## Background
Regional development agencies equip shared bottling halls, where small producers of drinks, sauces and toiletries fill in turns. Labels are still put on by hand there. The agencies buy by tender and need an automatic machine that sticks wrap-around labels on upright round bottles as they pass in line. Many different people will run it, and it moves between rooms.

## Goals
- Label 90 bottles a minute of the main type: 69 mm diameter, 250 mm tall, 0.65 kg. Its label is 90 mm high, up to 230 mm long, and starts 15 mm above the foot.
- Place labels within 1 mm.
- Take bottles of 35 to 90 mm diameter and 40 to 250 mm height. A change of diameter or label height is made by hand, without tools.
- Carry 20 kg of bottles at once.
- Take label rolls on 76 mm cores, up to 300 mm across and 6 kg, with a liner 92 mm wide. One person changes the roll without tools.

## Constraints
- 200 machines a year.
- Bottles arrive from the left and leave to the right, 850 mm above the floor. Floors need up to 10 mm of levelling.
- It stands in a bay 2.0 m long, and is wheeled through a door 1.0 m wide and 2.0 m high. Mass: 300 kg at most.
- Supply: 230 V single phase, 800 W.
- Dry rooms at 5 to 35 °C, eight-hour shifts; wiped down, never hosed.
- Electrical equipment to IEC 60204-1, with an emergency stop at the operator's place.
- Bearings and electrical units must be catalogue goods.
- The maker is a general machine builder with sheet metal, machining, welding and assembly shops. Its suppliers offer castings, forgings, extrusions, mouldings, rubber, springs, gears, coatings and cut sheet.

---

## What 90 bottles a minute asks

Each bottle has 0.67 s. At a pitch of 180 mm the conveyor runs at 90 × 0.18 = 16.2 m/min. A bottle that rolls while it advances takes its label at twice that, 32.4 m/min or 0.54 m/s.

A 300 mm roll of 0.3 mm web holds π/4 × (300² − 76²) / 0.3 = 220 m, about 950 long labels. That is ten minutes' work, so the roll must be easy to reach.

## Main choices

| Choice | Taken | Alternative | Why the alternative loses |
|---|---|---|---|
| Wrapping | Moving belt against a fixed sponge pad | Stop each bottle between three rollers | Rolling on 230 mm at 0.54 m/s takes 0.43 s, which leaves 0.24 s to clamp, release and index |
| Spacing | Sprung rubber wheel, slower than the chain | Timing screw | Its pockets fit one diameter; 35 to 90 mm needs a set of screws |
| Roll position | Flat, behind the conveyor, web at 894 mm | Above the head | Saves depth, but 6 kg goes over the 1,088 mm handwheel every ten minutes |
| Sprockets | 9 teeth, 111.4 mm pitch diameter | 18 teeth, 219 mm | The chain would stand 232 mm high round it; the beam is 160 mm |

The rear rails stay fixed and the front ones move, so every bottle meets the label at the same plane.

## Conveyor

An acetal flat-top chain, 82.6 mm wide, runs on polyethylene strips. Each strip is fixed by one screw and slides on three others as it grows.

- Speed: 9 × 38.1 mm × 58 rpm = 19.9 m/min.
- Pull needed: 0.25 × (200 N of bottles + 30 N of chain) = 58 N.
- Pull available: 7.2 N m / 0.0557 m = 129 N.

The price of the small sprocket is that chain pins rise and fall 55.7 × (1 − cos 20°) = 3.4 mm at the ends.

Conveyor and wrap belt have the same kind of drive end: flange, pressed cartridge, self-aligning bearing and jaw coupling.

## Spacing wheel

The 140 mm wheel and its gearmotor swing on a plate. A 16 N spring at 130 mm from the pivot presses the bottle, at 75 mm, with 16 × 130 / 75 = 28 N. The wheel can give way by 7 mm.

Eight queued bottles drag with 0.25 × 8 × 6.4 = 13 N. That drag acts 32 mm off the pivot and eases the wheel to 16 × 130 / (75 + 0.5 × 32) = 23 N at a friction of 0.5, so the tyre holds only 11 N. The front rail adds some, but the spring must be raised to more than (75 × 26 + 32 × 13) / 130 = 18.2 N. The motor offers 3 / 0.07 = 43 N, so grip is the limit.

## Wrap station

The belt's straight run is 260 mm, and the bottle rolls that far on the pad. This covers a 230 mm label. From the peel edge to the end of its label a bottle travels about 87 + (230 − 87) / 2 = 159 mm, less than the 180 mm pitch.

On its 72 mm pulley the belt can run at about π × 0.072 × 180 = 41 m/min against 32.4 needed. The motor gives 2.5 / 0.036 = 69 N of pull in the belt. A polyethylene plate backs the run between the pulleys and rests on both posts; a V-rib keeps the belt at its height.

At the top of its lift the head sets a 90 mm label from 105 to 195 mm above the chain. Belt and pad therefore reach 201 mm. A belt that ended at 111 mm would do for the main label, but would leave the top 84 mm of the highest one unpressed.

## Label head

A 400 W servo turns the 60 mm feed roller through a 2:1 toothed belt: 1.27 × 2 / 0.03 = 85 N at the web. The sprung dancer holds the web back with about 93 × 35 / 163 / 2 = 10 N at full swing.

An eccentric shaft presses the nip roller on with an estimated 160 N. Turning its knob opens the nip for threading. The dancer also works the reel's cord brake, which goes slack as the web pulls the arm in.

The rewind is driven at 1.5 times the feed roller's speed. Its empty 50 mm mandrel already runs 1.5 × 50 / 60 = 1.25 times as fast as the web, so a felt clutch slips and keeps the liner taut.

## Stand

Hand screws lift the head 120 mm and slide it 88 mm; a gimbal tilts it 5° each way. Over the conveyor the head can go 38 mm down from the middle of its lift; to go lower it must first be drawn back. Head and roll weigh about 22 kg. The Tr16 × 4 thread climbs at 5.2°, below a friction angle of about 8.5°, so it holds itself. Lifting needs 216 N × 7 mm × tan 13.7° = 0.37 N m, some 10 N at the handle, before the friction that the reel's overhang causes in the column bushes.

## Pieces and processes

At 200 machines a year no piece pays for a mould or die. Shapes come from sheet, plate, bar and stock profile.

| Pieces | Material | Process | What it asks of the shape |
|---|---|---|---|
| End panels, door, beam sides, guide rails, screen box | Stainless 304 | Laser, bend | Straight folds, open corners |
| Deck, 15 mm | Stainless 304 | Laser, tap | Stand and pole screw into it |
| Posts, rails, risers | Aluminium 6063 | Saw, drill, tap | Stock slots take the nuts |
| Head plate, arms, cheeks, wrap plates | Aluminium 6061 | Laser, then bore or mill | Flat outlines; seats, slots and threads are machined afterwards |
| Blocks, brackets | Aluminium 6061 | Saw or mill | Holes from few sides |
| Web rollers, wrap pulleys, housings | Aluminium 6061 | Turn | Round; any bearing seats open to the ends |
| Shafts, spindles | Stainless 303 | Turn | Round, with a few milled flats |
| Reel and rewind discs, reel bar | Acrylic | Laser | Flat, screwed to hubs |
| Wear strips, belt backing | HDPE | Mill, drill | Constant section |
| Sponge pad; tyre, feed roller cover | Foam; NBR | Cut; feed cover trued | Glued on |

Bought: bearings, chain, sprockets, gearmotors, servo, belts, lead screws, sensors, controls, feet and castors.

## Cables

Drives, PLC and power supply sit on one plate in the cabinet, behind filtered ventilation. Motor and sensor leads enter through deck glands, with service loops for the moving head. The servo's plugged leads use split glands. Screen, stop and light cables run inside the pole.

## Assembly and service

1. Build the base, end panels and wired plate; set on the deck with its top rails.
2. Build the beam. Press on the front bearing before the coupling spider and gearmotor, so that an anvil can back the shaft.
3. Add the wrap unit from the bench, then rails, pad and spacing wheel.
4. Fit slide, gimbal and columns; lower the finished head onto them.
5. Fit pole and screen, pull cables, thread the web.

For a new roll the operator loosens one handle and lifts off the top bar. For a new wrap belt the wrap unit goes back to the bench, since the 37 mm under the screen box are too little to lift a 188 mm belt off its pulleys.

## Check against the brief

- 90 a minute: conveyor speed met, 110 at 180 mm pitch; spacing wheel missed by the tyre alone, 11 N against 13 N, until its spring is stronger; its grip, rolling drag in the wrap station and the 0.08 s left between long labels to be tested.
- Placement within 1 mm: to be tested.
- Labels 230 mm long: met, 260 mm of roll. A full wrap needs a bottle under 260 / π = 83 mm, so the widest bottles take part labels only. Whether that will do must be asked of the buyer; a full wrap at 90 mm needs π × 90 = 283 mm of roll, so a longer belt and pad, and a pitch over 87 + (283 − 87) / 2 = 185 mm.
- Main label, 15 to 105 mm above the foot: met. The belt covers 13 to 201 mm and the pad 3 to 201 mm.
- Diameters 35 to 90 mm: met, rails open from 28 to 102 mm.
- Heights 40 to 250 mm: to be tested for short jars. With the wheel dropped 19 mm, its tyre touches only the top 12 mm of a 40 mm jar.
- Changes without tools: met for diameter, by knobs. Met for label height, by handwheel: the highest label ends at 105 + 90 = 195 mm, 6 mm below the top of belt and pad. Rail heights need a key.
- 20 kg of bottles: met, 129 N against 58 N, or against 58 + 0.25 × 200 = 108 N if every bottle is held back while the chain runs on.
- Rolls of 300 mm and 6 kg, changed by hand: met, on a 340 mm disc. Cores of 76 mm and liners of 92 mm: met, by a 75.5 mm reel core and a 100 mm feed cover. The 180 mm rewind disc takes the liner of a full roll if it is no thicker than 0.1 mm.
- 850 mm line height, left to right, 10 mm levelling: met; the drive at the right-hand end pulls the chain that way, and raised 10 mm, the foot studs keep 25 mm of thread.
- Bay of 2.0 m: met, 1.8 m.
- Door: met, 1,497 mm high and 817 mm wide over pad rods and reel bar as set for the main bottle; 935 mm with the pad fully open and the head drawn right back.
- 300 kg: met, 218 kg for the pieces and 250 kg as specified. Three castors could carry it at 83 kg each against 100 kg. The deck alone is 55 kg.
- 800 W: to be tested. Motors rated 545 W and 38 W of 24 V load leave 217 W for losses.
- Dry rooms, wiping: met for the filters and the sealed 2202 bearings; the 6800, 6001, 6002 and 6803 bearings are not yet specified as sealed and must be. The cabinet is not hose-proof. Its temperature over an eight-hour shift at 35 °C is to be tested.
- IEC 60204-1: to be tested. The stop beside the screen drops the supply to all four drives, and restarting needs a separate reset.
- Guarding: missed. The feed nip and wrap belt are open and can draw fingers in, and need a risk assessment. Interlocked guards, one on the moving head for the nip and one on the beam for the belt, must be fitted before any machine is sold, drop the same four drives when opened, and still pass the 1.0 m door. The model has neither guard. Still to be worked out are how far the belt's guard must run along the line, so that no hand reaches the belt through openings for bottles 90 mm wide and 250 mm high; how the web passes the nip's guard and is threaded; and where the guard switches sit in the stop circuit.
- Catalogue goods: met for bearings and electrical units. The foam-faced wrap belt is made to order.

design.py (build123d, millimetres) builds the pieces and their assembly, and ends with product, the parts list, where each made piece names the folder of its shop programs. Its other words: bodies: what moves as one, the first standing still; joins: how the copies of a body hold; joints: a tree, each at 0 in the pose drawn; stops: copies that meet at the end of a range; couples: gears, screws, belts and cables; springs: their two ends; cables: drawn only; order: each copy with the way it comes from, and how far; show: about six seconds of the product at work; slings: cloth or cord fast to two bodies; bends: pressed aside as the other moves; carries: the load of its use; yearly: how many are made in a year; spec: the ratings, loads, sizes and flows of such a product; drives: what moves each axis; tools: tool points with their payload; unit: two parts of one bought reducer or screw. Part 1 of 6:

FILE: design.py
"""Inline wrap-around labeller for round bottles: cabinet, slat conveyor, label head on its stand, wrap station, screen."""
import math
from contextlib import contextmanager

from build123d import *


def polar(radius, angle, centre=(0, 0)):
    return (centre[0] + radius * math.cos(math.radians(angle)), centre[1] + radius * math.sin(math.radians(angle)))


def heading(a, b):
    return math.degrees(math.atan2(b[1] - a[1], b[0] - a[0]))


def four(x, y, centre=(0, 0)):
    return [(centre[0] + i * x, centre[1] + j * y) for i in (-1, 1) for j in (-1, 1)]


def ring(radius, count, first=0, centre=(0, 0)):
    return [polar(radius, first + k * 360 / count, centre) for k in range(count)]


def level(points, z, origin=(0, 0)):
    """Plan points at height z, measured from origin."""
    return [(x - origin[0], y - origin[1], z) for x, y in points]


def plan(points, origin):
    return [(x - origin[0], y - origin[1]) for x, y in points]


def run_angle(a, b):
    """Heading of a belt or web from one roller to the next; a roller is (centre, radius), the radius negative if it turns clockwise."""
    return heading(a[0], b[0]) - math.degrees(math.asin((b[1] - a[1]) / math.dist(a[0], b[0])))


UP, DOWN, LEFT, RIGHT, FRONT, REAR = (0, 0, 1), (0, 0, -1), (-1, 0, 0), (1, 0, 0), (0, -1, 0), (0, 1, 0)
BASE = (Align.CENTER, Align.CENTER, Align.MIN)
SIDES = (-1, 1)

# Metric screws
PITCH = {3: 0.5, 4: 0.7, 5: 0.8, 6: 1, 8: 1.25, 10: 1.5, 12: 1.75, 16: 2}
CORE = {3: 2.5, 4: 3.3, 5: 4.2, 6: 5, 8: 6.8, 10: 8.5, 12: 10.2, 16: 14}
CLEAR = {3: 3.4, 4: 4.5, 5: 5.5, 6: 6.6, 8: 9, 12: 13, 16: 17}
LEAD_IN, TIGHT, PRESSED = 0.5, 0.01, 0.05  # TIGHT comes off a bore that is pressed over a ground part, PRESSED goes on a turned part that is pressed in
BEARINGS = {6800: (10, 19, 5), 6001: (12, 28, 8), 6002: (15, 32, 9), 2202: (15, 35, 14), 6803: (17, 26, 5)}  # bore, outside, width
CLINCH = {4: (5.4, 7.9, 2), 5: (6.4, 8.7, 2), 6: (8.7, 11, 4)}  # self-clinching nuts: hole, body, height
SEAT = {number: outside - TIGHT for number, (_, outside, _) in BEARINGS.items()}
SHOULDER_SCREWS = {"Shoulder screw": (10, 12.2, 8, 11, 16, 7), "Swing screw": (10, 50.2, 8, 13, 16, 7), "Strip screw": (5, 6, 4, 8, 9, 4)}  # diameter and length of shoulder, thread and head
ANCHOR_D, ANCHOR_L, SHORT_ANCHOR_L, ANCHOR_GROOVE, STOP_PIN_L = 6, 40, 25, 5, 24  # grooved pins for the springs' hooks, and stop pins
SPRING_D, SPRING_WIRE, SPRING_L = 12, 1.2, 88  # at the spacing wheel and the nip: 16 N as fitted
FLAT = 1  # depth of the flats for set screws
EDGE_BREAK = 0.3  # on the cut edges of plates and rails that a hand meets

# Cabinet
CAB_L, CAB_W, CAB = 840, 560, (0, 200)
BAR = 40  # T-slot profile, slot 8
SLOT_LIP, SLOT_DEPTH = 4.5, 12.2
FRAME_Z, POST_H, DECK_T = 85, 500, 15
DECK_Z = FRAME_Z + POST_H + DECK_T
FLOOR_T, FLOOR_INSET, CORNER_T, DRAINS = 3, 6, 8, four(150, 220)
UNDER = FRAME_Z - FLOOR_T - CORNER_T
CORNER_PLATE = [(-166, -32), (-80, -32), (-20, -78), (BAR - FLOOR_INSET, -78), (BAR - FLOOR_INSET, BAR - FLOOR_INSET), (-166, BAR - FLOOR_INSET)]  # from the foot
OPEN_L, OPEN_W, OPEN_H = CAB_L - 4 * BAR, CAB_W - 4 * BAR, POST_H - 2 * BAR
SILL_Z = FRAME_Z + BAR
RAIL_X, RAIL_Y = (CAB_L - BAR) / 2, (CAB_W - BAR) / 2
RAIL_HOLE = 25
POST_SCREWS = four(RAIL_X - BAR, RAIL_Y) + four(RAIL_X, RAIL_Y - BAR)
RAIL_SCREWS = four(OPEN_L / 2 - RAIL_HOLE, RAIL_Y) + four(RAIL_X, OPEN_W / 2 - RAIL_HOLE)
FEET = four(CAB_L / 2 - BAR, CAB_W / 2 - BAR)
CASTORS, CASTOR_HOLES, CASTOR_WHEEL, CASTOR_TRAIL = four(255, 244), (30, 24), 58, 12
CASTOR_AXLE = UNDER - CASTOR_WHEEL / 2 - 1
CASTOR_SCREWS = [p for c in CASTORS for p in four(*CASTOR_HOLES, c)]
PANEL_T, PANEL_DEPTH, PANEL_GAP = 1.5, 32, 1
PANEL_SCREW = 120
VENT, VENT_Z, VENT_STUD = 120, 205, 67
PANEL_HOLES = {-1: [(0, 378, 30)], 1: [(-137, 352, 16), (-160, 28, 16)]}  # along y, above the sill, diameter
DOOR_GAP, DOOR_PIN = 2, 250
DOOR_L, DOOR_H = OPEN_L - 2 * DOOR_GAP, OPEN_H - DOOR_GAP
SEAL_W, SEAL_T, CATCH_Y = 10, 3, 17.5  # the balls of two plungers stand behind the lip of the top rail's slot
LATCH_X, LATCH_Z, LATCH_CUT, LATCH_SCREW = 264, 214, (26, 96), 32
LATCH_DEPTH, LATCH_CLAMP_T, TONGUE_W, TONGUE_T, TONGUE_GRIP, TONGUE_LUG = 10, 3, 18, 7, 8, 8.5
REAR_T, REAR_SCREWS = 2, [(x, z) for x in (-260, 0, 260) for z in (FRAME_Z + BAR / 2, FRAME_Z + POST_H - BAR / 2)]
ISOLATOR, MAINS_INLET, REAR_STUD = (285, 470), (285, 200), (315, 330)
RISER_W, RISER_H, RISER_L, RISER_X, RISER_Y = 45, 90, 200, 363, 42
RISER_SCREWS = [(s * RISER_X, y) for s in SIDES for y in (30, 110)]
GLANDS = {"gap": (-20, 350), "bottle": (30, 170), "conveyor": (240, 170), "wrap": (280, 170), "wheel": (-300, 185)}
DECK_ENTRY, ENTRY_D, ENTRY_WAY = (-70, 305), 25, 4.5  # a split gland, whose hole passes the plugs of the servo's two leads
DECK_EARTH = (170, 400)
PLUG, PLUG_D, PLUG_L = (90, 560), 39.5, 53  # CEE 7/7

# Electrical plate
PLATE_X, PLATE_L, PLATE_H, PLATE_T = -40, 520, POST_H - 16, 4
PLATE_Y = CAB[1] + RAIL_Y - BAR / 2 - PLATE_T
PLATE_SCREWS = four(230, (POST_H - BAR) / 2, (PLATE_X, FRAME_Z + POST_H / 2))
DIN_Z, DIN_L = 440, 490  # mounting rail EN 60715, 35 x 7.5
DIN_SCREWS = [(PLATE_X + x, DIN_Z) for x in (-220, 0, 220)]
DIN_UNITS = {"PLC": (-215, 130, 90, 75), "Terminal block": (-111, 70, 56, 45), "Power supply": (-44, 55, 90, 100), "Safety relay": (11, 45, 100, 110), "Contactor": (61, 45, 78, 86),
             "Wrap breaker": (97, 18, 82, 70), "Wheel breaker": (117, 18, 82, 70), "Control breaker": (137, 18, 82, 70), "Main breaker": (168, 36, 82, 70)}  # x, width, height, depth
DRIVE_Z = 250
DRIVE_UNITS = {"Servo drive": (-200, 55, 162, 150), "Inverter": (-90, 72, 142, 130), "Speed controller": (5, 60, 100, 110), "Wheel controller": (80, 60, 100, 110),
               "Mains filter": (150, 50, 100, 45)}
EAR, EARTH_STUD, LUG_T, LUG_L = 6, (195, 330), 1.4, 18
EARTH_BAR, EARTH_BAR_H, EARTH_WAYS, EARTH_PITCH = (195, 240), 10, 6, 12
EARTH_BAR_SCREWS = [(EARTH_BAR[0], EARTH_BAR[1] + s * (EARTH_WAYS + 1) * EARTH_PITCH / 2) for s in SIDES]
DRIVE_SCREWS = [(x, DRIVE_Z + s * (h / 2 + EAR)) for x, w, h, d in DRIVE_UNITS.values() for s in SIDES]

# Conveyor
BEAM_L, BEAM_W, SIDE_H, SIDE_T, SIDE_FLANGE = 1800, 106, 150, 3, 32
BEAM_Z = DECK_Z + RISER_H
INNER_W, FACE_Y = BEAM_W - 2 * SIDE_T, BEAM_W / 2
LINE_Z = 850
CHAIN_PITCH, CHAIN_W, CHAIN_LINKS, SLAT_T, KNUCKLE_W, KNUCKLE_R = 38.1, 82.6, 94, 4, 42, 6.2  # flat-top chain 820-K325
SPROCKET_TEETH = 9  # single-cut, one tooth to a link
SPROCKET_R = CHAIN_PITCH / 2 / math.sin(math.pi / SPROCKET_TEETH)
SHAFT_Z, DRIVE_X = 788, 830
IDLER_X = DRIVE_X - (CHAIN_LINKS - SPROCKET_TEETH) * CHAIN_PITCH / 2
STRIP_X, STRIP_L, STRIP_SCREW_Y = 17, 1540, 30
STRIP_FIXED, STRIP_SINK = 225, 2  # one screw, sunk below the running face, holds each strip; on the other bearers it slides as it grows
SPACER_X, SPACER_D, UPPER_Z, LOWER_Z = [STRIP_X + 450 * (k - 1.5) for k in range(4)], 16, 816, 716
BEAM_SCREWS = four(RISER_X, 34)
COVER_T, COVER_SCREW_X, COVER_TOPS = 2, 888, {-1: 85, 1: 50}  # the outfeed cover stops short of the chain's rise
CAP_D, CAP_T, CAP_SCREW_R = 60, 17, 24
TENSION_X, TENSION_Y, TENSION_SCREW = -872, 68, 17
AMPLIFIER, FIBRE_X, FIBRE_DROP = (60, 790), 85, 10

# Gearmotors, and the flange with bearing and jaw coupling through which conveyor and wrap belt are driven
GEARHEADS = {90: (18, 52, 6, 34, 15), 80: (15, 47, 5, 29, 10)}  # by frame: the shaft's offset, radius and thread of the screws, pilot, shaft
GEARMOTORS = {"Conveyor gearmotor": (90, 147), "Wrap gearmotor": (90, 162), "Wheel gearmotor": (80, 135)}  # frame, length
GEARHEAD_L, GEARMOTOR_SHAFT, MOTOR_BOX = 42, 32, 36
GEARHEAD_HOLES = {frame: ring(radius, 4, 45, (0, shift)) for frame, (shift, radius, *_) in GEARHEADS.items()}
MOTOR_BOXES = {name: (0, GEARHEADS[frame][0] + frame / 2 + 6, 30 - length) for name, (frame, length) in GEARMOTORS.items()}
FLANGE_FRAME, FLANGE_T, FLANGE_SCREWS = 90, 42, four(25, 18)
CARTRIDGE_D, CARTRIDGE_OUT, CARTRIDGE_IN = 44, 30, 20  # it stands out of the flange's foot, and pilots it
COUPLING_D, COUPLING_HUB, COUPLING_GAP, JAW = 30, 11, 13, 44
SHAFT_END = FLANGE_T - GEARMOTOR_SHAFT - COUPLING_GAP  # of the driven shaft, from the flange's foot
SHAFT_TAIL = CARTRIDGE_OUT + SHAFT_END

# Guides
GAP, GAP_MIN, GAP_MAX = 70, 28, 102
GUIDE_Y, GUIDE_Z, GUIDE_H, GUIDE_FLANGE, GUIDE_T = GAP / 2, 905, 40, 16, 2.5
GUIDES = {"Front infeed rail": (-900, 215), "Rear infeed rail": (-900, 105), "Outfeed rail": (550, 900)}
INFEED_RODS, REAR_RODS, PAD_RODS, OUTFEED_RODS = (-532, -30), (-700, -30), (303, 443), (605, 751)
GUIDE_RANGE = [GAP - GAP_MAX, GAP - GAP_MIN]
OUTFEED_SETBACK = 3  # both outfeed rails stand back, clear of the bottle that leaves the pad and of its label
ROD_D, ROD_FLAT, GUIDE_ROD_L, PAD_ROD_L = 12, 1.5, 111, 121
REAR_ROD_L, REAR_RANGE = 80, (-5, 5)  # short, so that the head passes behind it
BRACKET_W, BRACKET_LEG, BRACKET_IN, BRACKET_OUT, BRACKET_TOP, BRACKET_FOOT = 25, 17, 32, 55, 22, -163
BRACKET_SLOTS = [(x, z) for x in (-6, 6) for z in (-91, -136)]
BRACKET_SCREWS = [(x, z - 8) for x, z in BRACKET_SLOTS[::3]]
KNOB_Y, KNOB_STUD = (BRACKET_IN + BRACKET_OUT) / 2, 20
PAD_X, PAD_L, PAD_H, PAD_Z, PAD_T = 384, 328, 198, 952, 8
SPONGE_L, SPONGE_T, SPONGE_MITRE = 305, 8, 60  # it lets go of the bottle where the belt does
PAD_Y, WRAP_Y, WHEEL_Y = GUIDE_Y - 2.5, GUIDE_Y - 1, GUIDE_Y - 4  # the soft faces stand proud of the rails and press the bottle

# Spacing wheel and wrap station
WHEEL_D, WHEEL_T, TYRE_T = 140, 16, 8
WHEEL = (-390, WHEEL_Y + WHEEL_D / 2)
SHELF_Z, SHELF_T = LINE_Z + 1, 10
MOUNT_W, MOUNT_D, MOUNT_H, MOUNT_SCREW = 40, 25, 50, 12
MOUNT_Y, MOUNT_SCREW_Z = FACE_Y + MOUNT_D / 2, SHELF_Z - 36
WHEEL_MOUNTS, WRAP_MOUNTS = (WHEEL[0] - 55, WHEEL[0] + 70), (275, 400)
WHEEL_BAR_L, WHEEL_BAR_T, WHEEL_BAR_H, WHEEL_DROP = 175, 20, 45, 19  # flat bar as extruded, with end play on the swing screw; it drops in its slots with the rails
SWING, SWING_Z = (WHEEL[0] - 75, FACE_Y + WHEEL_BAR_T / 2), SHELF_Z + 2  # the wheel and its motor swing on a plate, and press the bottle with 28 N
SWING_STOP, SWING_PLAY = 40, 2  # a pin in a wide hole
WHEEL_SWING = round(2 * math.degrees(math.atan(SWING_PLAY / SWING_STOP)), 1)
SWING_PLATE = [(-88, -47), (45, -47), (45, 25), (66, 45), (66, 66), (-45, 66), (-45, -5), (-88, -25)]  # from the wheel
WHEEL_ANCHORS = [(WHEEL[0] + 55, SWING[1] + y) for y in (0, SPRING_L + ANCHOR_D)]
WHEEL_HUB_D, WHEEL_HUB_H, WHEEL_SCREW = 36, 32, 10
WHEEL_FRAME = GEARMOTORS["Wheel gearmotor"][0]
WHEEL_SHAFT = GEARHEADS[WHEEL_FRAME][4]
WRAP_PULLEY, WRAP_BELT_T, WRAP_H, WRAP_C, WRAP_PLATE_W = 72, 11, 188, 260, 70  # belt and pad reach 201 above the chain; the highest label ends at 195
WRAP = (503, WRAP_Y + WRAP_BELT_T + WRAP_PULLEY / 2)
WRAP_IDLER = (WRAP[0] - WRAP_C, WRAP[1])
WRAP_Z = SHELF_Z + SHELF_T + 2
WRAP_TOP = WRAP_Z + WRAP_H + 2
WRAP_NOSE = WRAP_PLATE_W / 2 - 1
WRAP_POSTS = [(WRAP[0] - x, WRAP[1] + 14) for x in (75, 185)]
BACKING_L, BACKING_T, BACKING_H = 160, 65, WRAP_H + 3.5
BACKING = (WRAP[0] - WRAP_C / 2, WRAP_Y + WRAP_BELT_T + BACKING_T / 2)
V_GUIDE, V_GUIDE_H, V_FLOOR, V_DEPTH, V_SLOT, V_FLANK = 6, 4, 4, 5, 8, 20  # a rib K6 inside the belt tracks it, in grooves of both pulleys and the backing plate
WRAP_RECESS, WRAP_SCREW = SHELF_Z + CARTRIDGE_OUT + 1 - WRAP_Z, 30

# Head stand
HEAD = (-220, 349)
LEAD, SCREW_D, JOURNAL = 4, 16, 10  # Tr16 x 4
SLIDE_RANGE, LIFT_RANGE, TILT = (-16, 72), (-60, 60), 5
CARRIAGE_L, CARRIAGE_W, CARRIAGE_H = 150, 80, 48
SLIDE_Z, SLIDE_ROD_X, SLIDE_ROD_D = DECK_Z + 28, 40, 20
BLOCK_L, BLOCK_T, BLOCK_H, BLOCK_SCREW = 140, 16, 52, 60
BLOCK_Y = [HEAD[1] + end + s * (CARRIAGE_W + BLOCK_T) / 2 for s, end in zip(SIDES, SLIDE_RANGE)]
SLIDE_SPAN = BLOCK_Y[1] - BLOCK_Y[0] - BLOCK_T
NUT_BODY, NUT_FLANGE, NUT_RECESS, NUT_SCREW = 24, 42, 14, 16.5
CHEEK_W, CHEEK_T, CHEEK_SCREW = 70, 12, 22
GIMBAL_W, GIMBAL_H, GIMBAL_Z = 60, 62, 664
DOWEL_D, DOWEL_HOLE = 10, 9.97
ROLL_Z, ROLL_LOCK, PITCH_Z, PITCH_LOCK = 708, 20, 696, 45
ROLL_JACK, PITCH_JACK, JACK_L, JACK_PIN, JACK_TURNS = 36, 64, 40, 8, 7  # two opposed M6 screws set each tilt: 1.6 and 0.9 degrees a turn
BASE_D, BASE_T, BASE_Z = 150, 18, 738
BASE_SCREWS = four(55, (GIMBAL_W + CHEEK_T) / 2)
COLUMN_D, COLUMN_SEAT, COLUMNS = 25, 3, ring(40, 3, 69)
HEAD_Z, HEAD_T = 866, 12
HEAD_TOP = HEAD_Z + HEAD_T
LIFT_D, LIFT_H, LIFT_SCREWS = 112, 50, ring(42, 3, 9)
LIFT_CAP_Z, LIFT_CAP_T = HEAD_TOP + LIFT_RANGE[1], 20
LIFT_SPAN = LIFT_CAP_Z - BASE_Z - BASE_T
COUNTER, COUNTER_H, COUNTER_TURN, COUNTER_PIN = 50, 40, 18, 18
HANDWHEEL_D, HANDWHEEL_Z, HANDWHEEL_TURN, HANDWHEEL_SCREW = 100, 1004, 56, 7

# Label head
HEAD_OUTLINE = [(-390, 290), (-250, 150), (-150, 150), (-110, 165), (72, 165), (88, 240), (62, 378), (-35, 420), (-325, 428), (-390, 382)]
WEB_Z, WEB_H, WEB_T = 894, 92, 0.3  # the liner of the 90 label that the bottles wear
REEL, REEL_D, ROLL_D, CORE_D, DISC_T = (-534, 486), 340, 192, 76, 5  # label core 76 mm
CORE_H, GRIPS, GRIP_D, GRIP_L = 18, (30, 150, 270), 10, 13  # low, so that the bar reaches narrow rolls; three sprung balls grip the roll's core
REEL_HOLES, REEL_HOLE_D = ring(115, 6, 7), 70
BAR_L, BAR_W, BAR_TURN = 350, 60, -44
HUB_D, HUB_H, HUB_SCREW, HUB_TURN, HANDLE_RISE, HANDLE_STUD = 60, 28, 15, -10, 15, 25
DISC_PLATE_D, DISC_PLATE_T, DISC_SCREWS = 70, 3, ring(17, 3, 90)
REEL_ARM = [(-300, 325), (-275, 372), (-545, 535), (-655, 455), (-630, 385), (-575, 400), (-490, 420)]
REEL_ARM_SCREWS = [(-308, 360), (-358, 384)]
HOUSING_D, HOUSING_FLANGE, HOUSING_H, HOUSING_SCREWS = 40, 60, 30, ring(25, 3, 30)
SPINDLE_D, FELT_D, FELT_T, PRESSURE_T, CLUTCH_SPRING, CLUTCH_COLLAR = 16, 40, 2, 4, 20, 8
CLUTCH_PRELOAD = 4  # 0.29 N m
SPINDLE_THREAD, SPINDLE_FLAT, SPINDLE_FLAT_L = 26, 5, 43  # M12, and the flat that turns the pressure plate
SPINDLES = {"Reel spindle": (39, 165), "Rewind spindle": (97, 116)}  # below and above the shoulder
PIVOT, DANCER_L, DANCER_TAIL, DANCER_TURN, DANCER_SWING, DANCER_T = (-610, 415), 163, 35, 243, 45, 10
SPOT_FACE_D, SPOT_FACE = 18, 1  # the bush stands proud of it, so bush and shoulder screw alone set the arm's 0.2 of end play
DANCER, TAIL = polar(DANCER_L, DANCER_TURN, PIVOT), polar(-DANCER_TAIL, DANCER_TURN, PIVOT)
DANCER_SPRING_D, DANCER_WIRE, DANCER_SPRING_L, DANCER_SPRING_Z = 20, 2.2, 95, HEAD_TOP - ANCHOR_L + ANCHOR_GROOVE  # 42 to 93 N, for up to 11 N in the web
ANCHOR = polar(DANCER_SPRING_L + ANCHOR_D, -10, TAIL)
# The dancer works the reel's brake: an elastic cord round a drum is stretched 13 at rest, and slack from 26 degrees of swing on
DRUM_D, DRUM_T, DRUM_FLOOR, DRUM_GROOVE, CORD_D, CORD_Z, CORD_ARM, CORD_TURN = 96, 14, 3.6, 6, 5, 881.5, 45, 150
CORD_R, CORD_GROOVE = DRUM_D / 2 - DRUM_GROOVE + CORD_D / 2, CORD_Z - WEB_Z + DISC_T + DRUM_T
CORD_ENDS = [polar(40, CORD_TURN + 90, polar(CORD_R, CORD_TURN, REEL)), polar(CORD_ARM, DANCER_TURN, PIVOT)]
ROLLERS, ROLLER_D, DANCER_D, ROLLER_FOOT, ROLLER_H, COLLAR_T = [(-365, 345), (-52, 397), (-18, 366)], 25, 45, 8, WEB_H + 15, 6
COLLARS = {"Web collar": (37, ROLLER_D), "Dancer collar": (60, DANCER_D)}
TURN_POST, TURN_POST_D = (-312, 405), 24
FEED, FEED_D, FEED_CORE, COVER_H, NIP_D, NIP_TURN = (-36, 200), 60, 48, WEB_H + 8, 32, 110
NIP_SQUEEZE = 0.2  # a spring on the eccentric presses the nip roller into the rubber with about 160 N
NIP = polar((FEED_D + NIP_D) / 2 - NIP_SQUEEZE, NIP_TURN, FEED)
NIP_THROW, THROW_TURN, NIP_OPEN = 3, NIP_TURN + 110, 45  # 70 degrees short of dead centre, which leaves 2 for wear
NIP_PIVOT = polar(-NIP_THROW, THROW_TURN, NIP)
NIP_BODY, NIP_COLLAR, NIP_TAIL = 17, 19.5, 26
CRANK_D, CRANK_R, CRANK_TURN, CRANK_Z, NIP_SPRING_TURN = 4, 30, 165, HEAD_TOP - SHORT_ANCHOR_L + ANCHOR_GROOVE, 235
CRANK = polar(CRANK_R, CRANK_TURN, NIP_PIVOT)
NIP_ANCHOR = polar(SPRING_L + ANCHOR_D, NIP_SPRING_TURN, CRANK)
NIP_STOP = polar((CRANK_D + ANCHOR_D) / 2, CRANK_TURN - NIP_OPEN - 90, polar(18, CRANK_TURN - NIP_OPEN, NIP_PIVOT))
BRIDGE_H, BRIDGE_T, BRIDGE_POST_D = 115, 12, 12
BRIDGE_Z = HEAD_TOP + BRIDGE_H
FEED_POSTS, PRESS_POSTS, PRESS = [(-85, 195), (-20, 256)], [(30, 203), (50, 214)], (8, 230)
KNOB_SHAFT_L, KNOB_THREAD, KNOB_D, LOCK_NUT_H, KNOB_H, KNOB_SCREW = 178, 41, 30, 17, 28, 9
BELT_PITCH, BELT_W = 5, 9  # HTD 5M
SERVO_TEETH, FEED_TEETH, TAKE_OFF_TEETH, REWIND_TEETH = 20, 40, 30, 20
SERVO_BELT_Z, REWIND_BELT_Z, PULLEY_W, PULLEY_HUB = 841, 819, 14, 8
FEED_SHAFT_Z, FEED_SHAFT_L, FEED_FLAT, FEED_SCREW = REWIND_BELT_Z - 8, 193, 6.5, 7
SERVO_TURN, SERVO_C, REWIND_C = 131, 131.5, 159.8  # belts of 83 and 89 teeth
SERVO, REWIND = polar(SERVO_C, SERVO_TURN, FEED), polar(REWIND_C, 180, FEED)
SERVO_W, SERVO_L, SERVO_HOLES, SERVO_PLATE_T, SERVO_SLOT = 60, 99, ring(35, 4, 45), 8, 48  # 60 flange, holes on a 70 circle
HEAD_ENTRY, GAP_HOLE = polar(80, SERVO_TURN - 90, SERVO), (-28, 300)
GUARD_T, GUARD_POST_L, GUARD_POSTS = 2, 65, [(-150, 200), (-92, 265), (1, 217)]
GUARD_H = GUARD_POST_L + GUARD_T - 0.5
GUARD_WALLS = [(FEED, 39, 270), (FEED, 39, 335), (FEED, 50, 48), (SERVO, 28, 95), (SERVO, 26, 140), (REWIND, 34, 205)]  # axis, distance from it, heading
GUARD_LOW, GUARD_NOTCHES = 3, (51, 67)  # the wall that lies under the servo plate, and how far its neighbours do
MANDREL_D, MANDREL_H, MANDREL_SCREW, LINER_D, REWIND_DISC_D = 50, WEB_H + 8, 36, 134, 180
HAIRPIN_R, HAIRPIN_D, HAIRPIN_LEG, HAIRPIN_TURN = 26.5, 5, 106, -55  # its legs stand 4 proud: drawn out, they leave the coil 6 slack round the mandrel
GROOVE_W, GROOVE_R = 5, HAIRPIN_R - HAIRPIN_D / 2 - 0.1  # the liner's end is hooked round a leg of the hairpin, which lies in this groove
PEEL_EDGE, PEEL_L, PEEL_H, PEEL_T, PEEL_BEVEL, PEEL_LAND = (156, 52), 90, WEB_H + 8, 5, 15, 0.5
GUIDE_PIN, PEEL_ARM_T, PEEL_ARM_SCREWS = (6, 139), 8, [(20, 177), (58, 177)]
PEEL_POST_AT, PEEL_POST_W, PEEL_POST_T, PEEL_SCREWS = 72, 16, 10, (25, 78)
ON = WEB_T / 2 + 0.05
WEB = [(REEL, -ROLL_D / 2 - ON), (DANCER, DANCER_D / 2 + ON), (ROLLERS[0], ROLLER_D / 2 + ON), (TURN_POST, -TURN_POST_D / 2 - ON), (ROLLERS[1], -ROLLER_D / 2 - ON),
       (ROLLERS[2], -ROLLER_D / 2 - ON), (PRESS_POSTS[0], BRIDGE_POST_D / 2 + ON), (PEEL_EDGE, -PEEL_LAND / 2 - 1.5 * ON), (GUIDE_PIN, JOURNAL / 2 + ON),
       (FEED, NIP_SQUEEZE - FEED_D / 2 + 1.5 * ON), (NIP, NIP_D / 2 + ON), (REWIND, -LINER_D / 2 - ON)]
PEEL_TURN, SENSOR_TURN = run_angle(WEB[6], WEB[7]), run_angle(WEB[5], WEB[6])
PEEL_POST = polar(PEEL_T + (PEEL_POST_T - PEEL_LAND) / 2, PEEL_TURN - 90, polar(-PEEL_POST_AT, PEEL_TURN, PEEL_EDGE))
SENSOR = polar(68, SENSOR_TURN, polar(-WEB[5][1], SENSOR_TURN + 90, ROLLERS[2]))
SENSOR_RODS, SENSOR_ROD_Z, SENSOR_TRAVEL, SLIDER_W, SENSOR_BLOCK_T, FORK_W = (28, 48), 9, 30, 20, 10, 24
FORK_ROOT, FORK_DEPTH, FORK_BEAM = WEB_Z - HEAD_TOP - 2, 14, 9  # a short fork: its beam lies near the slot's root and meets labels from 10 high
FORK_TOP = FORK_ROOT + FORK_DEPTH
SENSOR_BLOCK_X, SENSOR_MID = SENSOR_TRAVEL + (SLIDER_W + SENSOR_BLOCK_T) / 2, sum(SENSOR_RODS) / 2
SENSOR_SCREWS = [polar(SENSOR_MID, SENSOR_TURN + 90, polar(s * SENSOR_BLOCK_X, SENSOR_TURN, SENSOR)) for s in SIDES]
LEAF_T, LEAF_L, LEAF_H, LEAF_SCREWS, PRESS_FLAT = 0.4, 46, 84, (40, 84), 5
LEAF_TURN = heading(PRESS, PRESS_POSTS[0]) + math.degrees(math.acos((PRESS_FLAT + LEAF_T + BRIDGE_POST_D / 2 + 2 * ON - 0.25) / math.dist(PRESS, PRESS_POSTS[0])))

# Screen
POLE, POLE_D, POLE_WALL, POLE_TOP, POLE_FOOT_D, POLE_FOOT_T, POLE_SCREWS = (342, 268), 38, 2, 1180, 100, 8, ring(38, 4, 45)
BOX_L, BOX_H, BOX_D, BOX_T, BOX_LEAN, BOX_CENTRE = 290, 204, 60, 1.5, 25, (340, 157, 1218)
BOX = Plane(BOX_CENTRE, x_dir=RIGHT, z_dir=(0, *polar(1, -BOX_LEAN)))  # z into the box, y down its face
SCREEN, SCREEN_FACE, SCREEN_GLASS, SCREEN_CUT, SCREEN_SCREWS = (-34, -13), (218, 162), (194, 142), (192, 138), four(103, 60)
STOP_BUTTON, BACK_T, BACK_SCREW_X, BACK_SCREW_Z = (110, -12), 3, 110, 48
RESET_BUTTON = (110, 55)  # on the back of the box, behind the stop
POLE_HEAD_W, POLE_HEAD_FACE, POLE_SOCKET, POLE_HEAD_SCREWS, POLE_CABLE = 52, 70, 30, four(19, 25, (POLE[0] - BOX_CENTRE[0], 0)), (POLE[0] - BOX_CENTRE[0], -15)
POLE_HEAD_TOP = BOX.from_local_coords((0, -POLE_HEAD_FACE / 2, BOX_D)).Z
LIGHT_D, LIGHT_Z, LENS_H = 56, 1378, 35

# Hammer nut and rod end, as sold
SLOT_NUT_HAMMER_THREAD = 6  # thread diameter
SLOT_NUT_HAMMER_L = 19  # length of the hammer head, across the groove
SLOT_NUT_HAMMER_W = 7.8  # width of the head, which passes the opening
SLOT_NUT_HAMMER_B = 5  # thickness under the lips
SLOT_NUT_HAMMER_BEVEL = 2.5  # bevel at the head's lower ends
SLOT_NUT_HAMMER_RIB = 2.2  # height of the neck that stands in the opening
ROD_END_FEMALE_D = 12  # bore in the ball (H7)
ROD_END_FEMALE_TH = 12  # thread
ROD_END_FEMALE_B = 16  # ball width
ROD_END_FEMALE_C = 12  # eye width
ROD_END_FEMALE_HEAD = 30  # eye diameter
ROD_END_FEMALE_BALL = 22.23  # ball diameter
ROD_END_FEMALE_H = 50  # ball's centre to the end of the shank
ROD_END_FEMALE_TL = 22  # thread length
ROD_END_FEMALE_NECK = 17.5  # shank diameter
ROD_END_FEMALE_AF = 19  # hexagon across flats
ROD_END_FEMALE_HEX = 6.5  # hexagon length

# Bottles
BOTTLE_D, BOTTLE_H, BOTTLE_PITCH, LABEL_Z, LABEL_H, LABEL_TIP = 69.4, 250, 180, 16, WEB_H - 2, 8
PLAIN_X, LABELLED_X = [-722 + k * BOTTLE_PITCH for k in range(5)], [230 + k * BOTTLE_PITCH for k in range(4)]


# ---------------------------------------------------------------- Features

def axes(points, way):
    return Locations(*[Plane(p, z_dir=way) for p in points])


def bore(points, way, d, depth, lead_in=0):
    """Flat-bottomed or through holes that start at the points."""
    with axes(points, way):
        Cylinder(d / 2, depth, align=BASE, mode=Mode.SUBTRACT)
        if lead_in:
            Cone(d / 2 + lead_in, d / 2, lead_in, align=BASE, mode=Mode.SUBTRACT)


def drilled(points, way, d, depth):
    """Blind holes that end in the drill's point."""
    bore(points, way, d, depth)
    with axes([Vector(p) + Vector(way) * depth for p in points], way):
        Cone(d / 2, 0, 0.3 * d, align=BASE, mode=Mode.SUBTRACT)


def tapped(points, way, size, depth):
    """Blind threads, drilled two pitches deeper."""
    drilled(points, way, CORE[size], depth + 2 * PITCH[size])
    bore(points, way, size, depth)


def countersunk(points, way, size, depth):
    """Clearance holes for ISO 10642 heads."""
    bore(points, way, CLEAR[size], depth, lead_in=1.12 * size - CLEAR[size] / 2)


def counterbored(points, way, size, depth):
    """Clearance holes for ISO 4762 heads."""
    bore(points, way, CLEAR[size], depth)
    bore(points, way, {6: 11, 8: 14}[size], size + 1)


def outline(points, radius=0):
    with BuildSketch() as sketch:
        Polygon(*points, align=None)
        if radius:
            fillet(sketch.vertices(), radius)
    return sketch.sketch


def around(points, margin):
    """The outline that keeps a margin round the points."""
    with BuildSketch() as sketch:
        Polygon(*points, align=None)
        offset(amount=margin)
    return sketch.sketch


def section(steps, bores=(), z=0, edge=LEAD_IN):
    """Half section of a turned piece from z upward. steps and bores are (diameter, length); both ends are chamfered."""
    def contour(rows, way):
        points, at = [], z
        for d, length in rows:
            points += [(d / 2, at), (d / 2, at + length)]
            at += length
        (r0, z0), (r1, z1) = points[0], points[-1]
        start = [(r0 + way * edge, z0), (r0, z0 + edge)] if r0 and edge else [(r0, z0)]
        end = [(r1, z1 - edge), (r1 + way * edge, z1)] if r1 and edge else [(r1, z1)]
        return start + points[1:-1] + end

    with BuildSketch(Plane.XZ) as sketch:
        Polygon(*contour(steps, -1), *contour(bores or [(0, sum(length for _, length in steps))], 1)[::-1], align=None)
    return sketch.sketch


def v_groove(d, z, floor, depth):
    """A groove with slanted flanks round a turned piece."""
    top = floor / 2 + depth * math.tan(math.radians(V_FLANK))
    revolve(Plane.XZ * outline([(d / 2 - depth, z - floor / 2), (d / 2, z - top), (d / 2, z + top), (d / 2 - depth, z + floor / 2)]), Axis.Z, mode=Mode.SUBTRACT)


def shaft_flat(d, z, length):
    """A flat toward +x, from z upward."""
    with Locations((d / 2, 0, z)):
        Box(2 * FLAT, d, length, align=BASE, mode=Mode.SUBTRACT)


def flange(corner, out, inward, length, leg, t, wing=0):
    """A square bend of inside radius t and its leg. corner is the middle of the outer corner line; wing lengthens the leg past the bend."""
    plane = Plane(corner, x_dir=out, z_dir=Vector(out).cross(Vector(inward)))
    with BuildSketch(plane) as bend:
        with Locations((-2 * t, 2 * t)):
            Circle(2 * t)
            Circle(t, mode=Mode.SUBTRACT)
        Rectangle(2 * t, 2 * t, align=(Align.MAX, Align.MIN), mode=Mode.INTERSECT)
    extrude(bend.sketch, length / 2, both=True)
    with Locations(plane.location * Pos(-t / 2, t + leg / 2)):
        Box(t, leg - 2 * t, length + 2 * wing)


def tray(plane, width, height, t, leg):
    """A sheet on the plane with all four edges folded up."""
    with Locations(plane):
        Box(width - 4 * t, height - 4 * t, t, align=BASE)
    for s in SIDES:
        flange(plane.origin + plane.x_dir * s * width / 2, plane.x_dir * s, plane.z_dir, height - 4 * t, leg, t, t - 0.2)
        flange(plane.origin + plane.y_dir * s * height / 2, plane.y_dir * s, plane.z_dir, width - 4 * t, leg, t, t - 0.2)


def t_slots(mouths):
    """Slot 8 grooves; a mouth is a point on the profile's face and the heading into the metal."""
    half = [(-1, 4.1), (SLOT_LIP, 4.1), (SLOT_LIP, 10), (7.4, 10), (SLOT_DEPTH, 5.2)]
    with Locations(*[Location((x, y, 0), turn) for (x, y), turn in mouths]):
        Polygon(*[(u, -v) for u, v in half], *half[::-1], align=None, mode=Mode.SUBTRACT)


def web_side(rollers, shift):
    """Lines and arcs along one face of a web that runs over the rollers."""
    runs = [run_angle(a, b) for a, b in zip(rollers, rollers[1:])]
    for k, turn in enumerate(runs):
        (a, ra), (b, rb) = rollers[k], rollers[k + 1]
        Line(polar(ra + shift, turn - 90, a), polar(rb + shift, turn - 90, b))
        if k + 1 < len(runs):
            wrap = (runs[k + 1] - turn) % (360 if rb > 0 else -360)
            ThreePointArc(*[polar(rb + shift, turn - 90 + wrap * f, b) for f in (0, 0.5, 1)])
    return [polar(r + shift, turn - 90, c) for (c, r), turn in ((rollers[0], runs[0]), (rollers[-1], runs[-1]))]


# ---------------------------------------------------------------- Cabinet

def make_floor_plate():
    with BuildPart() as part:
        with BuildSketch():
            RectangleRounded(CAB_L - 2 * FLOOR_INSET, CAB_W - 2 * FLOOR_INSET, BAR - FLOOR_INSET)
        extrude(amount=FLOOR_T)
        bore(level(POST_SCREWS, 0), UP, CLEAR[8], FLOOR_T)
        bore(level(DRAINS, 0), UP, CLEAR[8], FLOOR_T, LEAD_IN)
        bore(level(FEET, 0), UP, CLEAR[16], FLOOR_T)
        bore(level(RAIL_SCREWS, 0), UP, CLEAR[6], FLOOR_T)
    return part.part


def make_corner_plate():
    """It ties a post to both its rails and carries a castor; origin on the foot."""
    def near(points):
        return level([(x, y) for x, y in points if x > 0 and y > 0], 0, FEET[-1])

    with BuildPart() as part:
        with BuildSketch() as shape:
            Polygon(*CORNER_PLATE, align=None)
            fillet(shape.vertices().sort_by_distance((BAR, BAR))[0], BAR - FLOOR_INSET)
        extrude(amount=CORNER_T)
        bore(near(POST_SCREWS), UP, CLEAR[8], CORNER_T)
        bore(near(FEET), UP, CLEAR[16], CORNER_T)
        bore(near(RAIL_SCREWS + CASTOR_SCREWS), UP, 6, CORNER_T)
    return part.part


def make_deck():
    with BuildPart() as part:
        with BuildSketch():
            RectangleRounded(CAB_L, CAB_W, BAR)
        extrude(amount=DECK_T)
        countersunk(level(POST_SCREWS, DECK_T), DOWN, 8, DECK_T)
        tapped(level(RAIL_SCREWS, 0), UP, 6, 9)
        bore(level(RISER_SCREWS, 0, CAB), UP, CLEAR[6], DECK_T)
        bore(level([(HEAD[0] + s * BLOCK_SCREW, y) for s in SIDES for y in BLOCK_Y], 0, CAB), UP, 8, DECK_T)
        bore(level([(POLE[0] + x, POLE[1] + y) for x, y in POLE_SCREWS], 0, CAB), UP, 8, DECK_T)
        bore(level([POLE], 0, CAB), UP, 30, DECK_T)
        tapped(level([DECK_EARTH], 0, CAB), UP, 5, 10)
        bore(level(GLANDS.values(), 0, CAB), UP, 16, DECK_T)  # M16 x 1.5 for the glands
        bore(level([DECK_ENTRY], 0, CAB), UP, ENTRY_D, DECK_T)  # M25 x 1.5
    return part.part


def make_corner_post():
    cores = [(BAR / 2, -BAR / 2), (-BAR / 2, BAR / 2)]
    with BuildPart() as part:
        with BuildSketch() as profile:
            Polygon((-BAR, -BAR), (BAR, -BAR), (BAR, 0), (0, BAR), (-BAR, BAR), align=None)
            fillet(profile.vertices().sort_by_distance((-BAR, -BAR))[0], BAR)
            t_slots([((BAR / 2, -BAR), 90), ((-BAR, BAR / 2), 0), ((BAR, -BAR / 2), 180), ((-BAR / 2, BAR), 270)])
            with Locations(*cores):
                Circle(CORE[8] / 2, mode=Mode.SUBTRACT)
            Circle(CORE[16] / 2, mode=Mode.SUBTRACT)
            Polygon((6, 12), (12, 6), (27, 6), (6, 27), align=None, mode=Mode.SUBTRACT)
        with BuildSketch() as void:
            Circle(BAR - 3)
            Circle(13, mode=Mode.SUBTRACT)
            Rectangle(BAR, BAR, align=Align.MAX, mode=Mode.INTERSECT)
        extrude(profile.sketch - void.sketch, POST_H)
        bore(level(cores, 0), UP, 8, 22)
        bore(level(cores, POST_H), DOWN, 8, 22)
        bore([(0, 0, 0)], UP, 16, 45)
    return part.part


def frame_rail(length):
    holes = [(s * (length / 2 - RAIL_HOLE), 0, BAR / 2) for s in SIDES]
    with BuildPart() as part:
        with BuildSketch(Plane.YZ):
            RectangleRounded(BAR, BAR, 1.5)
            t_slots([(polar(BAR / 2, turn), turn + 180) for turn in (0, 90, 180, 270)])
            Circle(CORE[8] / 2, mode=Mode.SUBTRACT)
            with Locations(*four(15, 15)):
                Rectangle(6, 6, mode=Mode.SUBTRACT)
        extrude(amount=length / 2, both=True)
        bore(holes, DOWN, CLEAR[6], BAR)
        bore(holes, DOWN, 11, 5)
    return part.part


def make_long_rail():
    return frame_rail(OPEN_L)


def make_short_rail():
    return frame_rail(OPEN_W)


def make_riser():
    w, h = RISER_W / 2, RISER_H / 2
    with BuildPart() as part:
        with BuildSketch(Plane.XZ):
            RectangleRounded(RISER_W, RISER_H, 1.5)
            t_slots([((0, h), 270), ((0, -h), 90)] + [((s * w, z), 90 + s * 90) for s in SIDES for z in (-w, w)])
            with Locations((0, w), (0, -w)):
                Polygon(*[polar(7 if k % 4 < 2 else 4.2, (k - 0.5) * 11.25) for k in range(32)], align=None, mode=Mode.SUBTRACT)
            with Locations(*four(w - 5.5, h - 5.5)):
                Rectangle(7, 7, mode=Mode.SUBTRACT)
            RectangleRounded(RISER_W - 6, 20, 2, mode=Mode.SUBTRACT)
        extrude(amount=RISER_L / 2, both=True)
    return part.part


def end_panel(side):
    """Origin at the middle of the outer face's lower edge; it is screwed to the sill and the rear post, and a pin holds its free corner in the top rail."""
    inward, width, height = (-side, 0, 0), OPEN_W - PANEL_GAP, OPEN_H - PANEL_GAP
    with BuildPart() as part:
        tray(Plane((0, PANEL_GAP / 2, height / 2), x_dir=REAR, z_dir=inward), width, height, PANEL_T, PANEL_DEPTH)
        with Locations((0, 0, VENT_Z)):
            Box(2 * PANEL_T, VENT, VENT, mode=Mode.SUBTRACT)
        bore([(0, y, z) for y, z in four(VENT_STUD, VENT_STUD, (0, VENT_Z))], inward, 4, PANEL_T)
        for y, z, d in PANEL_HOLES[side]:
            bore([(0, y, z)], inward, d, PANEL_T)
        bore([(-side * BAR / 2, s * PANEL_SCREW, 0) for s in SIDES], UP, CLEAR[6], PANEL_T)
        bore([(-side * BAR / 2, 0, 0)], UP, 5, PANEL_T)  # earth stud
        bore([(-side * BAR / 2, OPEN_W / 2, OPEN_H / 2 + s * PANEL_SCREW) for s in SIDES], FRONT, CLEAR[6], PANEL_T)
        bore([(-side * BAR / 2, -PANEL_SCREW, height)], DOWN, CLEAR[4], PANEL_T)
    return part.part


def make_left_panel():
    return end_panel(-1)


def make_right_panel():
    return end_panel(1)


def make_door():
    with BuildPart() as part:
        tray(Plane((0, 0, DOOR_H / 2), x_dir=RIGHT, z_dir=REAR), DOOR_L, DOOR_H, PANEL_T, PANEL_DEPTH)
        with Locations(*[(s * LATCH_X, 0, LATCH_Z) for s in SIDES]):
            Box(LATCH_CUT[0], 2 * PANEL_T, LATCH_CUT[1], mode=Mode.SUBTRACT)
        with Locations(*[(s * DOOR_L / 2, BAR / 2, LATCH_Z + s * 17) for s in SIDES]):  # ways for the latch tongues
            Box(4 * PANEL_T, TONGUE_T + 2, 58, mode=Mode.SUBTRACT)
        bore([(s * DOOR_PIN, BAR / 2, 0) for s in SIDES], UP, CLEAR[4], PANEL_T)
        bore([(0, BAR / 2, 0)], UP, 5, PANEL_T)  # earth stud
        bore([(s * DOOR_PIN, CATCH_Y, DOOR_H) for s in SIDES], DOWN, CLINCH[6][0], PANEL_T)
    return part.part


def make_rear_panel():
    middle = (0, FRAME_Z + POST_H / 2)
    with BuildPart() as part:
        with BuildSketch(Plane.XZ):
            RectangleRounded(OPEN_L + BAR / 2, POST_H - 10, 5)
            with Locations(*plan(REAR_SCREWS, middle)):
                Circle(CLEAR[6] / 2, mode=Mode.SUBTRACT)
            with Locations(*plan([ISOLATOR], middle)):
                Circle(22.3 / 2, mode=Mode.SUBTRACT)
            with Locations(*plan([MAINS_INLET], middle)):
                Circle(16.4 / 2, mode=Mode.SUBTRACT)
            with Locations(*plan([REAR_STUD], middle)):
                Circle(5 / 2, mode=Mode.SUBTRACT)
        extrude(amount=-REAR_T)
    return part.part


def make_electrical_plate():
    middle = (PLATE_X, FRAME_Z + POST_H / 2)
    with BuildPart() as part:
        with BuildSketch(Plane.XZ):
            RectangleRounded(PLATE_L, PLATE_H, 5)
            with Locations(*plan(PLATE_SCREWS, middle)):
                Circle(CLEAR[6] / 2, mode=Mode.SUBTRACT)
            with Locations(*plan(DIN_SCREWS + DRIVE_SCREWS + EARTH_BAR_SCREWS, middle)):
                Circle(4 / 2, mode=Mode.SUBTRACT)
            with Locations(*plan([EARTH_STUD], middle)):
                Circle(5 / 2, mode=Mode.SUBTRACT)
        extrude(amount=-PLATE_T)
    return part.part


# ---------------------------------------------------------------- Conveyor

def side_nuts(side):
    """Where a side plate has its clinch nuts, by thread."""
    rods = OUTFEED_RODS + (INFEED_RODS + PAD_RODS if side < 0 else REAR_RODS)
    brackets = [(x - side * u, GUIDE_Z + v) for x in rods for u, v in BRACKET_SCREWS]
    tensioner = [(TENSION_X, SHAFT_Z + s * TENSION_SCREW) for s in SIDES]
    if side < 0:
        return {5: brackets + ring(CAP_SCREW_R, 4, 0, (DRIVE_X, SHAFT_Z)), 6: tensioner}
    mounts = [(x, MOUNT_SCREW_Z) for x in (*WHEEL_MOUNTS, *[x for x, _ in mount_screws(WRAP_MOUNTS)])]
    return {5: brackets, 6: tensioner + mounts + [(DRIVE_X + x, SHAFT_Z + z) for x, z in FLANGE_SCREWS]}


def side_plate(side):
    """Origin at the middle of the outer lower corner."""
    inward, length = (0, -side, 0), BEAM_L - 2 * COVER_T

    def face(points):
        return [(x, 0, z - BEAM_Z) for x, z in points]

    with BuildPart() as part:
        with Locations((0, -side * SIDE_T / 2, 2 * SIDE_T)):
            Box(length, SIDE_T, SIDE_H - 2 * SIDE_T, align=BASE)
        flange((0, 0, 0), DOWN, inward, length, SIDE_FLANGE, SIDE_T)
        with BuildSketch(Plane.XZ):
            with Locations((IDLER_X + 10, SHAFT_Z - BEAM_Z)):
                SlotOverall(60, 12.4)
        extrude(amount=SIDE_T, both=True, mode=Mode.SUBTRACT)
        bore(face([(x, z) for x in SPACER_X for z in (UPPER_Z, LOWER_Z)]), inward, CLEAR[6], SIDE_T)
        bore(face([(s * COVER_SCREW_X, z) for s in SIDES for z in (UPPER_Z, LOWER_Z)]), inward, CLEAR[4], SIDE_T)
        for size, points in side_nuts(side).items():
            bore(face(points), inward, CLINCH[size][0], SIDE_T)
        bore(face([(DRIVE_X, SHAFT_Z)]), inward, 28 if side < 0 else CARTRIDGE_D + 0.3, SIDE_T)
        if side > 0:
            bore(face([(AMPLIFIER[0] + s * 12, AMPLIFIER[1]) for s in SIDES]), inward, 3, SIDE_T)
        bore([(x, y - side * FACE_Y, 0) for x, y in BEAM_SCREWS if y * side > 0], UP, CLEAR[6], SIDE_T)
    return part.part


def make_front_side_plate():
    return side_plate(-1)


def make_rear_side_plate():
    return side_plate(1)


def end_cover(side):
    inward, height = (-side, 0, 0), LINE_Z - BEAM_Z
    with BuildPart() as part:
        with Locations((-side * COVER_T / 2, 0, 0)):
            Box(COVER_T, INNER_W - 4 * COVER_T, height - 2 * COVER_T, align=BASE)
        flange((0, 0, height), UP, inward, INNER_W - 4 * COVER_T, COVER_TOPS[side], COVER_T, 7)
        for s in SIDES:
            flange((0, s * INNER_W / 2, 76), (0, s, 0), inward, 136, 20, COVER_T)
            bore([(side * (COVER_SCREW_X - BEAM_L / 2), s * INNER_W / 2, z - BEAM_Z) for z in (UPPER_Z, LOWER_Z)], (0, -s, 0), CLINCH[4][0], COVER_T)
    return part.part


def make_infeed_cover():
    return end_cover(-1)


def make_outfeed_cover():
    return end_cover(1)

def make_strip_bearer():
    with BuildPart() as part:
        Box(SPACER_D, INNER_W, SPACER_D)
        for s in SIDES:
            tapped([(0, s * INNER_W / 2, 0)], (0, -s, 0), 6, 12)
            bore([(0, s * STRIP_SCREW_Y, SPACER_D / 2)], DOWN, 4, SPACER_D)
    return part.part


def post(d, length, size, depth):
    """A round spacer, tapped at both ends."""
    with BuildPart() as part:
        revolve(section([(d, length)]), Axis.Z)
        tapped([(0, 0, 0)], UP, size, depth)
        tapped([(0, 0, length)], DOWN, size, depth)
    return part.part


def sleeve(d, hole, length, edge=LEAD_IN):
    with BuildPart() as part:
        revolve(section([(d, length)], [(hole, length)], edge=edge), Axis.Z)
    return part.part


def make_beam_spacer():
    return post(SPACER_D, INNER_W, 6, 12)


def make_return_roller():
    return sleeve(20, SPACER_D + 0.25, INNER_W - 1)


WEAR_STRIP = [(22.5, UPPER_Z + SPACER_D / 2), (INNER_W / 2 - 0.2, UPPER_Z + SPACER_D / 2), (INNER_W / 2 - 0.2, BEAM_Z + SIDE_H + 0.5), (FACE_Y, BEAM_Z + SIDE_H + 0.5),
              (FACE_Y, LINE_Z - 0.5), (42.5, LINE_Z - 0.5), (42.5, LINE_Z - SLAT_T), (22.5, LINE_Z - SLAT_T)]


def make_wear_strip():
    neck, shoulder, _, _, head, head_h = SHOULDER_SCREWS["Strip screw"]
    with BuildPart() as part:
        with BuildSketch(Plane.YZ):
            Polygon(*plan(WEAR_STRIP, (0, LINE_Z)), align=None)
            with Locations((STRIP_SCREW_Y, WEAR_STRIP[0][1] - LINE_Z)):  # a T-slot that slides on the heads of the strip screws
                Rectangle(neck + 0.4, 2 * shoulder, mode=Mode.SUBTRACT)
                with Locations((0, shoulder + head_h / 2)):
                    Rectangle(head + 0.6, head_h + 0.8, mode=Mode.SUBTRACT)
        extrude(amount=STRIP_L / 2, both=True)
        bore([(STRIP_FIXED, STRIP_SCREW_Y, -SLAT_T)], DOWN, CLEAR[4], 15, lead_in=1.12 * 4 - CLEAR[4] / 2 + STRIP_SINK)
    return part.part


def make_drive_shaft():
    """Origin at the front shoulder, z toward the gearmotor."""
    journal, _, width = BEARINGS[2202]
    with BuildPart() as part:
        revolve(section([(journal, width), (20, 4), (25, BEAM_W - CARTRIDGE_OUT - 7), (28, 1.5), (20, 1.5), (journal, SHAFT_TAIL)], z=-width), Axis.Z)
        shaft_flat(journal, BEAM_W + SHAFT_END - COUPLING_HUB, COUPLING_HUB)
        with BuildSketch(Plane.YZ.offset(12.5)):  # keyway DIN 6885, 8 x 4
            with Locations((0, FACE_Y)):
                SlotOverall(32, 8, rotation=90)
        extrude(amount=-4, mode=Mode.SUBTRACT)
    return part.part


def make_bearing_cap():
    with BuildPart() as part:
        revolve(section([(CAP_D, CAP_T)], [(SEAT[2202], BEARINGS[2202][2]), (28, 1), (0, CAP_T - BEARINGS[2202][2] - 1)]), Axis.Z)
        countersunk(level(ring(CAP_SCREW_R, 4), CAP_T), DOWN, 5, CAP_T)
    return part.part


def make_motor_flange():
    """The cartridge's seat and the gearhead's pilot are bored in line; the coupling turns inside."""
    shift, _, screw, pilot, _ = GEARHEADS[FLANGE_FRAME]
    with BuildPart() as part:
        with Locations((0, shift, 0)):
            Box(FLANGE_FRAME, FLANGE_FRAME, FLANGE_T, align=BASE)
        bore([(0, 0, 0)], UP, CARTRIDGE_D, CARTRIDGE_IN, LEAD_IN)
        bore([(0, 0, FLANGE_T)], DOWN, pilot, FLANGE_T, LEAD_IN)
        counterbored(level(FLANGE_SCREWS, FLANGE_T), DOWN, 6, FLANGE_T)
        tapped(level(GEARHEAD_HOLES[FLANGE_FRAME], FLANGE_T), DOWN, screw, 15)
    return part.part


def make_bearing_cartridge():
    length, width = CARTRIDGE_OUT + CARTRIDGE_IN, BEARINGS[2202][2]
    with BuildPart() as part:
        revolve(section([(CARTRIDGE_D + PRESSED, length)], [(SEAT[2202], width), (COUPLING_D + 2, length - width)], z=-CARTRIDGE_OUT), Axis.Z)
        bore([((CARTRIDGE_D + PRESSED) / 2, 0, SHAFT_END - COUPLING_HUB / 2)], LEFT, 6, CARTRIDGE_D / 2)  # the way to the coupling's set screw
    return part.part


def make_idler_shaft():
    end = TENSION_Y + 8 - INNER_W / 2 + 0.5
    with BuildPart() as part:
        revolve(section([(12, end), (17, INNER_W - 1), (12, end)], z=-TENSION_Y - 8), Axis.Z)
    return part.part


def make_idler_sleeve():
    return sleeve(22, 17.25, INNER_W / 2 - 20.8)


def make_tension_block():
    with BuildPart() as part:
        Box(20, 50, 28, align=BASE)
        bore([(-10, 0, TENSION_Y - FACE_Y)], RIGHT, CLEAR[12], 20)
        counterbored([(0, s * TENSION_SCREW, 28) for s in SIDES], DOWN, 6, 28)
    return part.part
